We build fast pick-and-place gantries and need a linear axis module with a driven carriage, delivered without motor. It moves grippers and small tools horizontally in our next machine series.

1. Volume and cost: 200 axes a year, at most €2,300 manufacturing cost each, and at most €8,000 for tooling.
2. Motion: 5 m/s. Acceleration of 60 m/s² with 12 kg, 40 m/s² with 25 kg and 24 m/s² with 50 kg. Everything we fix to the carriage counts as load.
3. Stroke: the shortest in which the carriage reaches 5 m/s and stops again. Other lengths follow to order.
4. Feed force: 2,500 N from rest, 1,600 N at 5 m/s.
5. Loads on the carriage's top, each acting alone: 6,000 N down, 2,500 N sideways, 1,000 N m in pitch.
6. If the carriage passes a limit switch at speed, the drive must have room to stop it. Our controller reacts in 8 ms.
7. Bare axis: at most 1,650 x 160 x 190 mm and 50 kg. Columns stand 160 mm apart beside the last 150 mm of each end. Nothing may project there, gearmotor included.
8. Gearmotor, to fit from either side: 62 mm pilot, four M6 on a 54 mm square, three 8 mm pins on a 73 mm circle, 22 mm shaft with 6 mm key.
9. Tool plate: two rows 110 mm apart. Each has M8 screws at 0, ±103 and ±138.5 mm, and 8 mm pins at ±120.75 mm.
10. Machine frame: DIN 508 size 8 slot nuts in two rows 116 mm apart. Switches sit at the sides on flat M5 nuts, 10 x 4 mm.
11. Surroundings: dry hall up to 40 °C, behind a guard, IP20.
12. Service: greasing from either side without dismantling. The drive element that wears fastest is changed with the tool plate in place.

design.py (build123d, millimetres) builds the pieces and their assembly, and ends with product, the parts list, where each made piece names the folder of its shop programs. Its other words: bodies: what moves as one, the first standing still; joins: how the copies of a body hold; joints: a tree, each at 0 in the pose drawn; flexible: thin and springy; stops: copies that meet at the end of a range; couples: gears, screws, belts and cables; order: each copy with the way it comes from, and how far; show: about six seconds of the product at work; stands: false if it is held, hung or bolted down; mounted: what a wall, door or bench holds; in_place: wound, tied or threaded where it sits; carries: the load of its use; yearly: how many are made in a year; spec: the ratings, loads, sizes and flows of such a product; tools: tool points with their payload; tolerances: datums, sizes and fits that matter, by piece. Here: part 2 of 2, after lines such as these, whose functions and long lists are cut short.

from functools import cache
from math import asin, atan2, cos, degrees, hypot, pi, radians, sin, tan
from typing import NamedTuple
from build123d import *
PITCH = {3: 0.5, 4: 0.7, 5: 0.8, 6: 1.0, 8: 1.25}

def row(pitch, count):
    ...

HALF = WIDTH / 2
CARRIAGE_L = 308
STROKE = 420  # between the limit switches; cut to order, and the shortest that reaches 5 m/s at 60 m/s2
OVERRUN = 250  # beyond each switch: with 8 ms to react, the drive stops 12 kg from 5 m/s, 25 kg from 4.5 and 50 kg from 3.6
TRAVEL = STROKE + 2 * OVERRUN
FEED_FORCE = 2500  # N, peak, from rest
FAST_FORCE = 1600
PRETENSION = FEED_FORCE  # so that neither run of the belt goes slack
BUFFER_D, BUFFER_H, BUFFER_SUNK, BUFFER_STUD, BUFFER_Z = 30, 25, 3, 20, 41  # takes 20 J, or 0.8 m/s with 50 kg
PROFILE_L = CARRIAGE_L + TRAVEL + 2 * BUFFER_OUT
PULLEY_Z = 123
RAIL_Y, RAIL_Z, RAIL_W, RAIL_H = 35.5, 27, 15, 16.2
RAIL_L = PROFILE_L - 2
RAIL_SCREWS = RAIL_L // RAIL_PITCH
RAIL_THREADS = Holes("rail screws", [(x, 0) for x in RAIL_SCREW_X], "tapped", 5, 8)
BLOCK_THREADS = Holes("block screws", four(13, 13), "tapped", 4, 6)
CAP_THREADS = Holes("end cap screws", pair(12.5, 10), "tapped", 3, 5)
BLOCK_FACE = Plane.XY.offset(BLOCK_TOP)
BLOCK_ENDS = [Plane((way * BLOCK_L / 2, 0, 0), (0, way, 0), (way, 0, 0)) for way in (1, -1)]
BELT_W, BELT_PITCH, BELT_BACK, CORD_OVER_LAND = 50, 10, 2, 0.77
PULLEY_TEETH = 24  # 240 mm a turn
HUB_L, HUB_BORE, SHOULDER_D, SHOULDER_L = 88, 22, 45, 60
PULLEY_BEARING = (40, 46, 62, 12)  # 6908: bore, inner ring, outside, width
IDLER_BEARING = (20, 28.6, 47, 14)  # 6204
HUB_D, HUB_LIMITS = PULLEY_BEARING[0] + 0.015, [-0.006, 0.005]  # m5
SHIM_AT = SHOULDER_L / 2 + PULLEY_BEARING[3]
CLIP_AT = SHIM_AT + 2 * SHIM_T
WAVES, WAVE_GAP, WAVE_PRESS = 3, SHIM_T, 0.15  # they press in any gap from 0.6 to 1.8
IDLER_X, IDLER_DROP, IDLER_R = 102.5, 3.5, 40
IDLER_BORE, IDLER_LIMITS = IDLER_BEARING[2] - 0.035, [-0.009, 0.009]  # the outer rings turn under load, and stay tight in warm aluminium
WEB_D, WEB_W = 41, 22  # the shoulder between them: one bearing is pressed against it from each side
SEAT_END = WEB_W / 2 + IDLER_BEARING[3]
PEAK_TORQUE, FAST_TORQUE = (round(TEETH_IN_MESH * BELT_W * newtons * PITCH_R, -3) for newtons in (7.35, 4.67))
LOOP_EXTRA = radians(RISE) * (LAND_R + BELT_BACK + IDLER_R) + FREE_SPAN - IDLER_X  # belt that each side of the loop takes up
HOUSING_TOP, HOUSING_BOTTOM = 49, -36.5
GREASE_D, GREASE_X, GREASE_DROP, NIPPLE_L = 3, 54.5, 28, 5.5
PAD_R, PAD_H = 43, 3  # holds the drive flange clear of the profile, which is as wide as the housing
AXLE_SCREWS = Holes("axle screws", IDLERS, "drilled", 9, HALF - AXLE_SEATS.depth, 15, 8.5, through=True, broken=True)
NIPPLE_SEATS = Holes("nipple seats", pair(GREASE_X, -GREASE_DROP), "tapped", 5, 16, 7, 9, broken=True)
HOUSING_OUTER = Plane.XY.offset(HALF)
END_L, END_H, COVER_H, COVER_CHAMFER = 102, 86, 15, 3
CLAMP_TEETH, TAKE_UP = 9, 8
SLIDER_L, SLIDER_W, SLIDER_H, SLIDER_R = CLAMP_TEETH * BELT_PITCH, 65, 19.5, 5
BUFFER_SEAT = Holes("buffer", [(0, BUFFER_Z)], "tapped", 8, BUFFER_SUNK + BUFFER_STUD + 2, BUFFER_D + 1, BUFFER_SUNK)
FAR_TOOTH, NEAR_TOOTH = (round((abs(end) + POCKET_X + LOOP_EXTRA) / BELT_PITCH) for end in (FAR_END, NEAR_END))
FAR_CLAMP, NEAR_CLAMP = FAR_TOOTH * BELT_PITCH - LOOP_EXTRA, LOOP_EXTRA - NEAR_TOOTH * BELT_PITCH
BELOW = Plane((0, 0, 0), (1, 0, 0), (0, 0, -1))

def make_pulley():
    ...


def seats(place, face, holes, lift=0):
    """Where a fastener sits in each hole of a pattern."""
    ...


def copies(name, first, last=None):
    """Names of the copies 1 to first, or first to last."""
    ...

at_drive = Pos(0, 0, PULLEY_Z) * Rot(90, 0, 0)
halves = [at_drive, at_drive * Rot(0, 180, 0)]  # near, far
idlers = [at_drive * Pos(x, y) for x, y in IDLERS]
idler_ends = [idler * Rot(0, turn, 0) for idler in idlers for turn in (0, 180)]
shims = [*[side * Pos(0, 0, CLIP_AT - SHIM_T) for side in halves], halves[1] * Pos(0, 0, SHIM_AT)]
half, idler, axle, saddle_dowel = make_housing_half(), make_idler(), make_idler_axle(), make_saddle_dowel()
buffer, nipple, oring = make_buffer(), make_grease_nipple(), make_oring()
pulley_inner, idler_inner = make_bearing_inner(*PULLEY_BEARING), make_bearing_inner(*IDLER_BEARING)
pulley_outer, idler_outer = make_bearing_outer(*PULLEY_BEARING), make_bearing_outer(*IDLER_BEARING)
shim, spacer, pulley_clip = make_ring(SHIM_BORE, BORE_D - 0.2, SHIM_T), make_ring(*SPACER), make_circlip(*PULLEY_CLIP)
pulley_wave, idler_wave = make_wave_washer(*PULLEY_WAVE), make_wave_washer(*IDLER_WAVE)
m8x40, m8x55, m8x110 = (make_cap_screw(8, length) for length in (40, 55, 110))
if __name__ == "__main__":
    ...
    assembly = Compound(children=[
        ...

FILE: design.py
        *[p * m8x40 for side in halves for p in seats(side, HOUSING_OUTER, AXLE_SCREWS)],  # Axle screw
        *[p * nipple for side in halves for p in seats(side, HOUSING_OUTER, NIPPLE_SEATS)],  # Grease nipple
        at_drive * Rot(0, 0, 180) * make_pulley(),  # Pulley-1
        *[p * Pos(0, 0, SHOULDER_L / 2) * pulley_inner for p in halves],  # Pulley bearing inner
        *[p * Pos(0, 0, SHOULDER_L / 2) * pulley_outer for p in halves],  # Pulley bearing outer
        halves[0] * Pos(0, 0, SHIM_AT) * pulley_wave,  # Pulley wave washer-1
        *[p * shim for p in shims],  # Shim
        *[p * Pos(0, 0, CLIP_AT) * pulley_clip for p in halves],  # Pulley circlip
        *[p * idler for p in idlers],  # Idler
        *[p * axle for p in idlers],  # Idler axle
        *[p * Pos(0, 0, WEB_W / 2) * idler_inner for p in idler_ends],  # Idler bearing inner
        *[p * Pos(0, 0, WEB_W / 2) * idler_outer for p in idler_ends],  # Idler bearing outer
        *[p * Pos(0, 0, SEAT_END) * idler_wave for p in idlers],  # Idler wave washer
        *[p * Pos(0, 0, SEAT_END + WAVE_GAP) * spacer for p in idlers],  # Idler spacer
    ])


# ---------------------------------------------------------------- product

RIGHT, LEFT, BACK, FRONT, ABOVE, UNDER = [1, 0, 0], [-1, 0, 0], [0, 1, 0], [0, -1, 0], [0, 0, 1], [0, 0, -1]
ALUMINIUM = {"material": "aluminium 6061-T6", "finish": "anodised aluminium"}
BELT = {"bought": f"open-ended toothed belt 50 AT10, high-flex steel cords, {(NEAR_TOOTH + FAR_TOOTH + CLAMP_TEETH) * BELT_PITCH} long",
        "material": "TPU", "finish": "light grey plastic"}
RUNNER = "ball runner block, size 15, slim, with end caps and wipers, greased from above"
BEARING_6908 = "deep groove ball bearing 6908-2RS C3, 40 x 62 x 12"  # 0.015 to 0.033 of play, of which the tight seat takes 0.016
BEARING_6204 = "deep groove ball bearing 6204-2RS C4, 20 x 47 x 14"  # 0.02 to 0.036 of play, of which the tight seat takes 0.017
SPRING_STEEL = {"material": "spring steel", "finish": "blackened steel"}
BELT_GRAMS, RAIL_GRAMS = 0.29, 1.47  # a mm


def put(what, way, travel):
    return {"put": [what] if isinstance(what, str) else what, "from": way, "travel": travel}


def tapped_in(holes, *faces):
    return [{"male": False, "d": holes.d, "pitch": PITCH[holes.d], "from": list(face.from_local_coords((x, y, 0))),
             "to": list(face.from_local_coords((x, y, -holes.depth)))} for face in faces for x, y in holes.at]


def stud(d, length):
    return [{"male": True, "d": d, "pitch": PITCH[d], "from": [0, 0, 0], "to": [0, 0, -length]}]


def bearing(name, k):
    return [f"{name} bearing inner-{k}", f"{name} bearing outer-{k}"]


def bearing_seats(d, limits, between, width, ra):
    """The limits of a wheel's two seats, one on each side of its shoulders. The first is the datum."""
    places = [[0, d / 2, z] for z in row(between + width, 2)]
    return {"datums": places[:1], "features": [{"at": at, "size": limits, "ra": ra} for at in places]}


def runner_steps(k):
    unit = [f"Runner block-{k}", f"Runner cap-{k}", f"Runner inlet cap-{k}", *copies("Runner cap screw", 4 * k - 3, 4 * k)]
    return [{"group": f"runner {k}", "steps": [{"put": unit}]}, put(f"@runner {k}", UNDER, 40)]


def wheel_group(name, k):
    """A pulley or idler with a bearing pressed on from each side."""
    return {"group": f"{name.lower()} {k}", "steps": [{"put": [f"{name}-{k}"]}, put(bearing(name, 2 * k - 1), FRONT, 25), put(bearing(name, 2 * k), BACK, 25)]}


def end_steps(k, out, back):
    return [{"group": f"end {k}", "steps": [{"put": [f"End block-{k}"]}, put(f"Buffer-{k}", back, 30)]},
            put(copies("End dowel", 2 * k - 1, 2 * k), out, 30), put(f"@end {k}", out, 30), put(copies("End screw", 4 * k - 3, 4 * k), out, 125),
            put(f"Tension slider-{k}", ABOVE, 35), put(copies("Clamp dowel", 2 * k - 1, 2 * k), ABOVE, 25)]


def clamp_steps(k, out):
    return [put(f"Clamp plate-{k}", ABOVE, 20), put(copies("Clamp screw", 8 * k - 7, 8 * k), ABOVE, 35),
            put(copies("Tension screw", 2 * k - 1, 2 * k), out, 45),
            put(f"End cover-{k}", ABOVE, 20), put(copies("Cover screw", 6 * k - 5, 6 * k), ABOVE, 65)]


product = {
    "name": "Linear axis with driven carriage and omega belt, size 140",
    "yearly": 200,
    "pieces": {
        "Profile": {"folder": "profile", "material": "aluminium 6063-T6", "finish": "anodised aluminium"},
        "Rail strip": {"folder": "rail_strip", "material": "steel C45", "finish": "zinc steel"},
        "End block": {"folder": "end_block", **ALUMINIUM},
        "End cover": {"folder": "end_cover", **ALUMINIUM},
        "Tension slider": {"folder": "tension_slider", **ALUMINIUM},
        "Clamp plate": {"folder": "clamp_plate", **ALUMINIUM},
        "Slide": {"folder": "slide", **ALUMINIUM},
        "Housing half": {"folder": "housing_half", **ALUMINIUM},
        "Pulley": {"folder": "pulley", "material": "steel C45", "finish": "zinc steel"},
        "Idler": {"folder": "idler", **ALUMINIUM},
        "Idler axle": {"folder": "idler_axle", "material": "steel C45", "finish": "blackened steel"},
        "Saddle dowel": {"folder": "saddle_dowel", "material": "steel C45", "finish": "blackened steel"},
        # The three stretches are one unbroken belt, whose loop rolls along it with the carriage
        "Belt near run": {**BELT, "grams": round(BELT_GRAMS * (SLIDER_L / 2 - NEAR_CLAMP - IDLER_X))},
        "Belt loop": {**BELT, "grams": round(BELT_GRAMS * 2 * (IDLER_X + LOOP_EXTRA))},
        "Belt far run": {**BELT, "grams": round(BELT_GRAMS * (SLIDER_L / 2 + FAR_CLAMP - IDLER_X))},
        "Rail": {"bought": f"ball guide rail, size 15, {RAIL_L} long, tapped from below, ends chamfered", "material": "hardened shaft steel", "finish": "steel",
                 "grams": round(RAIL_GRAMS * RAIL_L), "threads": tapped_in(RAIL_THREADS, BELOW)},
        "Runner block": {"bought": RUNNER, "material": "bearing steel 100Cr6", "finish": "steel", "grams": 150,
                         "threads": tapped_in(BLOCK_THREADS, BLOCK_FACE) + tapped_in(CAP_THREADS, *BLOCK_ENDS)},
        "Runner cap": {"bought": RUNNER, "material": "acetal (POM)", "finish": "black plastic", "grams": 6},
        "Runner inlet cap": {"bought": RUNNER, "material": "acetal (POM)", "finish": "black plastic", "grams": 6},
        "Runner cap screw": {"bought": RUNNER, "material": "bolt steel 23MnB4", "finish": "blackened steel", "grams": 1, "threads": stud(CAP_THREADS.d, 8)},
        "Buffer": {"bought": "rubber buffer 30 x 25 with M8 x 20 stud", "material": "rubber NR", "finish": "black rubber", "grams": 37,
                   "threads": stud(BUFFER_SEAT.d, BUFFER_STUD)},  # its stud and base plate are steel
        "Pulley bearing inner": {"bought": BEARING_6908, "material": "bearing steel 100Cr6", "finish": "steel", "grams": 38},
        "Pulley bearing outer": {"bought": BEARING_6908, "material": "bearing steel 100Cr6", "finish": "blackened steel", "grams": 74},
        "Idler bearing inner": {"bought": BEARING_6204, "material": "bearing steel 100Cr6", "finish": "steel", "grams": 52},
        "Idler bearing outer": {"bought": BEARING_6204, "material": "bearing steel 100Cr6", "finish": "steel", "grams": 56},
        "Idler spacer": {"bought": "support ring DIN 988 S 20 x 28 x 2", **SPRING_STEEL, "grams": 5},
        "Idler wave washer": {"bought": "bearing wave washer 21 x 27 x 0.3, free height 2.5, 90 N at 1", **SPRING_STEEL, "grams": 0.5, "flexible": True},
        "Pulley wave washer": {"bought": "bearing wave washer 55 x 61 x 0.5, free height 4, 100 N at 1", **SPRING_STEEL, "grams": 2, "flexible": True},
        "Shim": {"bought": "shim ring DIN 988 50 x 62 x 1", **SPRING_STEEL, "grams": 8},
        "Pulley circlip": {"bought": "circlip DIN 472 62 x 2", **SPRING_STEEL, "grams": 11, "flexible": True},
        "Grease nipple": {"bought": "funnel grease nipple DIN 3405, M5, slotted", "material": "free-cutting steel 11SMnPb30", "finish": "blackened steel",
                          "grams": 1, "threads": stud(NIPPLE_SEATS.d, NIPPLE_L)},
        "Grease seal": {"bought": "ORING 4x1.5", "material": "rubber NBR"},
        # Screws are grade 8.8, those of rails and blocks 12.9. All are set in medium threadlocker, plugs and nipples in thread sealant
        "Rail screw": {"bought": "ISO4762 M5x20"},
        "End screw": {"bought": "ISO4762 M8x110"},
        "Tension screw": {"bought": "ISO4762 M6x30"},
        "Clamp screw": {"bought": "ISO4762 M5x20"},
        "Cover screw": {"bought": "ISO4762 M6x50", "finish": "zinc steel"},
        "Block screw": {"bought": "ISO4762 M4x12"},
        "Grease plug": {"bought": "ISO4026 M8x8"},
        "Joint screw": {"bought": "ISO4762 M6x80", "finish": "zinc steel"},
        "Saddle screw": {"bought": "ISO4762 M8x55", "finish": "zinc steel"},
        "Dowel screw": {"bought": "ISO4762 M8x40", "finish": "zinc steel"},
        "Axle screw": {"bought": "ISO4762 M8x40", "finish": "zinc steel"},
        # Dowels are a push fit in the H7 holes of profile and sliders, and are shut in
        "End dowel": {"bought": "ISO2338 4x12"},
        "Clamp dowel": {"bought": "ISO2338 5x20"},
    },
    "bodies": {
        "frame": ["Profile-1"],
        "carriage": ["Slide-1", "Belt loop-1", *copies("Runner block", 4), *copies("Runner cap", 4), *copies("Runner inlet cap", 4),
                     *copies("Runner cap screw", 16), *copies("Block screw", 16), *copies("Grease plug", 8),
                     *copies("Grease seal", 8), *copies("Saddle dowel", 2), *copies("Housing half", 2), *copies("Joint screw", 8),
                     *copies("Saddle screw", 4), *copies("Dowel screw", 4), *copies("Axle screw", 4), *copies("Grease nipple", 4),
                     *copies("Pulley bearing outer", 2), "Pulley wave washer-1", *copies("Shim", 3), *copies("Pulley circlip", 2),
                     *copies("Idler axle", 2), *copies("Idler bearing inner", 4), *copies("Idler wave washer", 2), *copies("Idler spacer", 2)],
        "pulley": ["Pulley-1", *copies("Pulley bearing inner", 2)],
        "left idler": ["Idler-1", *copies("Idler bearing outer", 1, 2)],
        "right idler": ["Idler-2", *copies("Idler bearing outer", 3, 4)],
    },
    "joins": [
        *[[f"Pulley bearing inner-{k}", "Pulley-1", "press"] for k in (1, 2)],
        *[[f"Idler bearing outer-{k}", f"Idler-{(k + 1) // 2}", "press"] for k in (1, 2, 3, 4)],
    ],
    "tolerances": {
        "Pulley": bearing_seats(HUB_D, HUB_LIMITS, SHOULDER_L, PULLEY_BEARING[3], ra=0.4),
        "Idler": bearing_seats(IDLER_BORE, IDLER_LIMITS, WEB_W, IDLER_BEARING[3], ra=0.8),
    },
    "joints": [
        {"name": "travel", "type": "slide", "on": "frame", "moves": "carriage", "at": [0, 0, RAIL_Z + RAIL_H / 2], "axis": RIGHT,
         "range": [-TRAVEL, 0]},
        {"name": "pulley", "type": "hinge", "on": "carriage", "moves": "pulley", "at": [0, 0, PULLEY_Z], "axis": FRONT},
        {"name": "left idler", "type": "hinge", "on": "carriage", "moves": "left idler", "at": [-IDLER_X, 0, PULLEY_Z - IDLER_DROP], "axis": BACK},
        {"name": "right idler", "type": "hinge", "on": "carriage", "moves": "right idler", "at": [IDLER_X, 0, PULLEY_Z - IDLER_DROP], "axis": BACK},
    ],
    "stops": [
        {"joint": "travel", "at": 0, "between": ["Slide-1", "Buffer-1"]},
        {"joint": "travel", "at": -TRAVEL, "between": ["Slide-1", "Buffer-2"]},
    ],
    # The belt stands still: the pulley climbs along its teeth as a pinion along a rack, and the idlers roll on its back.
    "couples": [
        {"follows": "pulley", "drive": "travel", "ratio": 360 / (PULLEY_TEETH * BELT_PITCH), "between": ["Pulley-1", "Belt loop-1"]},
        {"follows": "left idler", "drive": "travel", "friction": True, "between": ["Idler-1", "Belt near run-1"]},
        {"follows": "right idler", "drive": "travel", "friction": True, "between": ["Idler-2", "Belt far run-1"]},
    ],
    # A bare axis: motor, gearbox, brake, encoder, switches and their cables are the customer's, so it lists no drives.
    "tools": [{"on": "Housing half-1", "at": [0, 0, PULLEY_Z + HOUSING_TOP], "payload_kg": 50}],
    "carries": [{"on": copies("Housing half", 2), "newtons": 6000}],
    "stands": False,
    "mounted": ["Profile-1"],  # bolted to a machine frame by its slots
    "spec": {
        "size": [PROFILE_L + 2 * END_L, 2 * (HALF + PAD_H), PULLEY_Z + HOUSING_TOP],
        "grams": 29000 + 15 * TRAVEL,  # an estimate: 29 kg at zero stroke and 1.5 kg for each 100 mm
        # The ratings are the torques that the belt's teeth permit from rest and at 5 m/s, to which the customer limits the drive
        "work": [{"drive": "pulley", "by": "motor", "out": "travel", "travel": TRAVEL, "newtons": newtons, "rated": torque}
                 for newtons, torque in ((FEED_FORCE, PEAK_TORQUE), (FAST_FORCE, FAST_TORQUE))],
        "loads": [{"on": "Housing half-1", "newtons": 2500, "way": BACK, "at": [0, -HALF, PULLEY_Z + HOUSING_TOP]},
                  {"on": "Tension slider-1", "newtons": PRETENSION + FEED_FORCE, "way": LEFT}],
    },
    "order": [
        {"put": ["Profile-1"]},
        put(copies("Rail strip", 2), LEFT, PROFILE_L + 10), put(copies("Rail", 2), LEFT, PROFILE_L + 10),
        # Spreaders between the rails press the near one on its shoulder while it is screwed down; the far one is only held by its end screws
        put(copies("Rail screw", RAIL_SCREWS + 1, 2 * RAIL_SCREWS), UNDER, 40), put(["Rail screw-1", f"Rail screw-{RAIL_SCREWS}"], UNDER, 40),
        {"group": "carriage", "steps": [
            {"put": ["Slide-1"]}, put([*copies("Grease plug", 4), *copies("Grease seal", 5, 8)], UNDER, 35),
            put("Grease plug-5", RIGHT, 15), put("Grease plug-6", LEFT, 15), put(copies("Grease plug", 7, 8), BACK, 15),
            *[step for k in (1, 2, 3, 4) for step in runner_steps(k)], put(copies("Block screw", 16), ABOVE, 35),
            put([*copies("Saddle dowel", 2), *copies("Grease seal", 1, 2)], FRONT, 95), put(copies("Grease seal", 3, 4), BACK, 15),
            put("Housing half-2", BACK, 80), put(copies("Saddle screw", 3, 4), BACK, 65),
            put(copies("Idler axle", 2), FRONT, 90), put(copies("Axle screw", 3, 4), BACK, 55),
            put("Pulley circlip-2", BACK, 35), put("Shim-2", FRONT, 120), put("Shim-3", FRONT, 120),
            wheel_group("Pulley", 1), put("@pulley 1", FRONT, 120),
            # The belt goes in edgewise while the housing is open, lying between the idlers' flanges; its two ends stay rolled up
            {"group": "loop", "steps": [{"put": ["Belt loop-1"]}, wheel_group("Idler", 1), put("@idler 1", ABOVE, 100),
                                        wheel_group("Idler", 2), put("@idler 2", ABOVE, 100)]},
            put("@loop", FRONT, 120), put(copies("Idler wave washer", 2), FRONT, 20), put(copies("Idler spacer", 2), FRONT, 20),
            put("Housing half-1", FRONT, 80),
            put([*copies("Joint screw", 4), *copies("Saddle screw", 2), *copies("Dowel screw", 2), *copies("Axle screw", 2)], FRONT, 95),
            put([*copies("Joint screw", 5, 8), *copies("Dowel screw", 3, 4), *copies("Grease nipple", 3, 4)], BACK, 95),
            put(["Pulley wave washer-1", *copies("Grease nipple", 2)], FRONT, 35), put("Shim-1", FRONT, 35), put("Pulley circlip-1", FRONT, 35)]},
        put("@carriage", RIGHT, CARRIAGE_L + 40),  # straight off the blocks' plastic keepers
        put(copies("Rail screw", 2, RAIL_SCREWS - 1), UNDER, 40),  # each as the carriage passes and aligns the far rail
        *end_steps(1, RIGHT, LEFT), *end_steps(2, LEFT, RIGHT),
        # The ends are unrolled into the slot and the sliders. A spare belt is pushed up a ramp and wound through by the pulley, with the housing shut
        {"put": ["Belt near run-1", "Belt far run-1"], "in_place": "threaded"},
        *clamp_steps(1, RIGHT), *clamp_steps(2, LEFT),
    ],
    "show": [
        {"move": {"travel": -OVERRUN - STROKE}, "seconds": 2},
        {"move": {"travel": -OVERRUN}, "seconds": 1.3},
        {"move": {"travel": -OVERRUN - STROKE / 2}, "seconds": 1},
        {"move": {"travel": 0}, "seconds": 1.7},
    ],
}
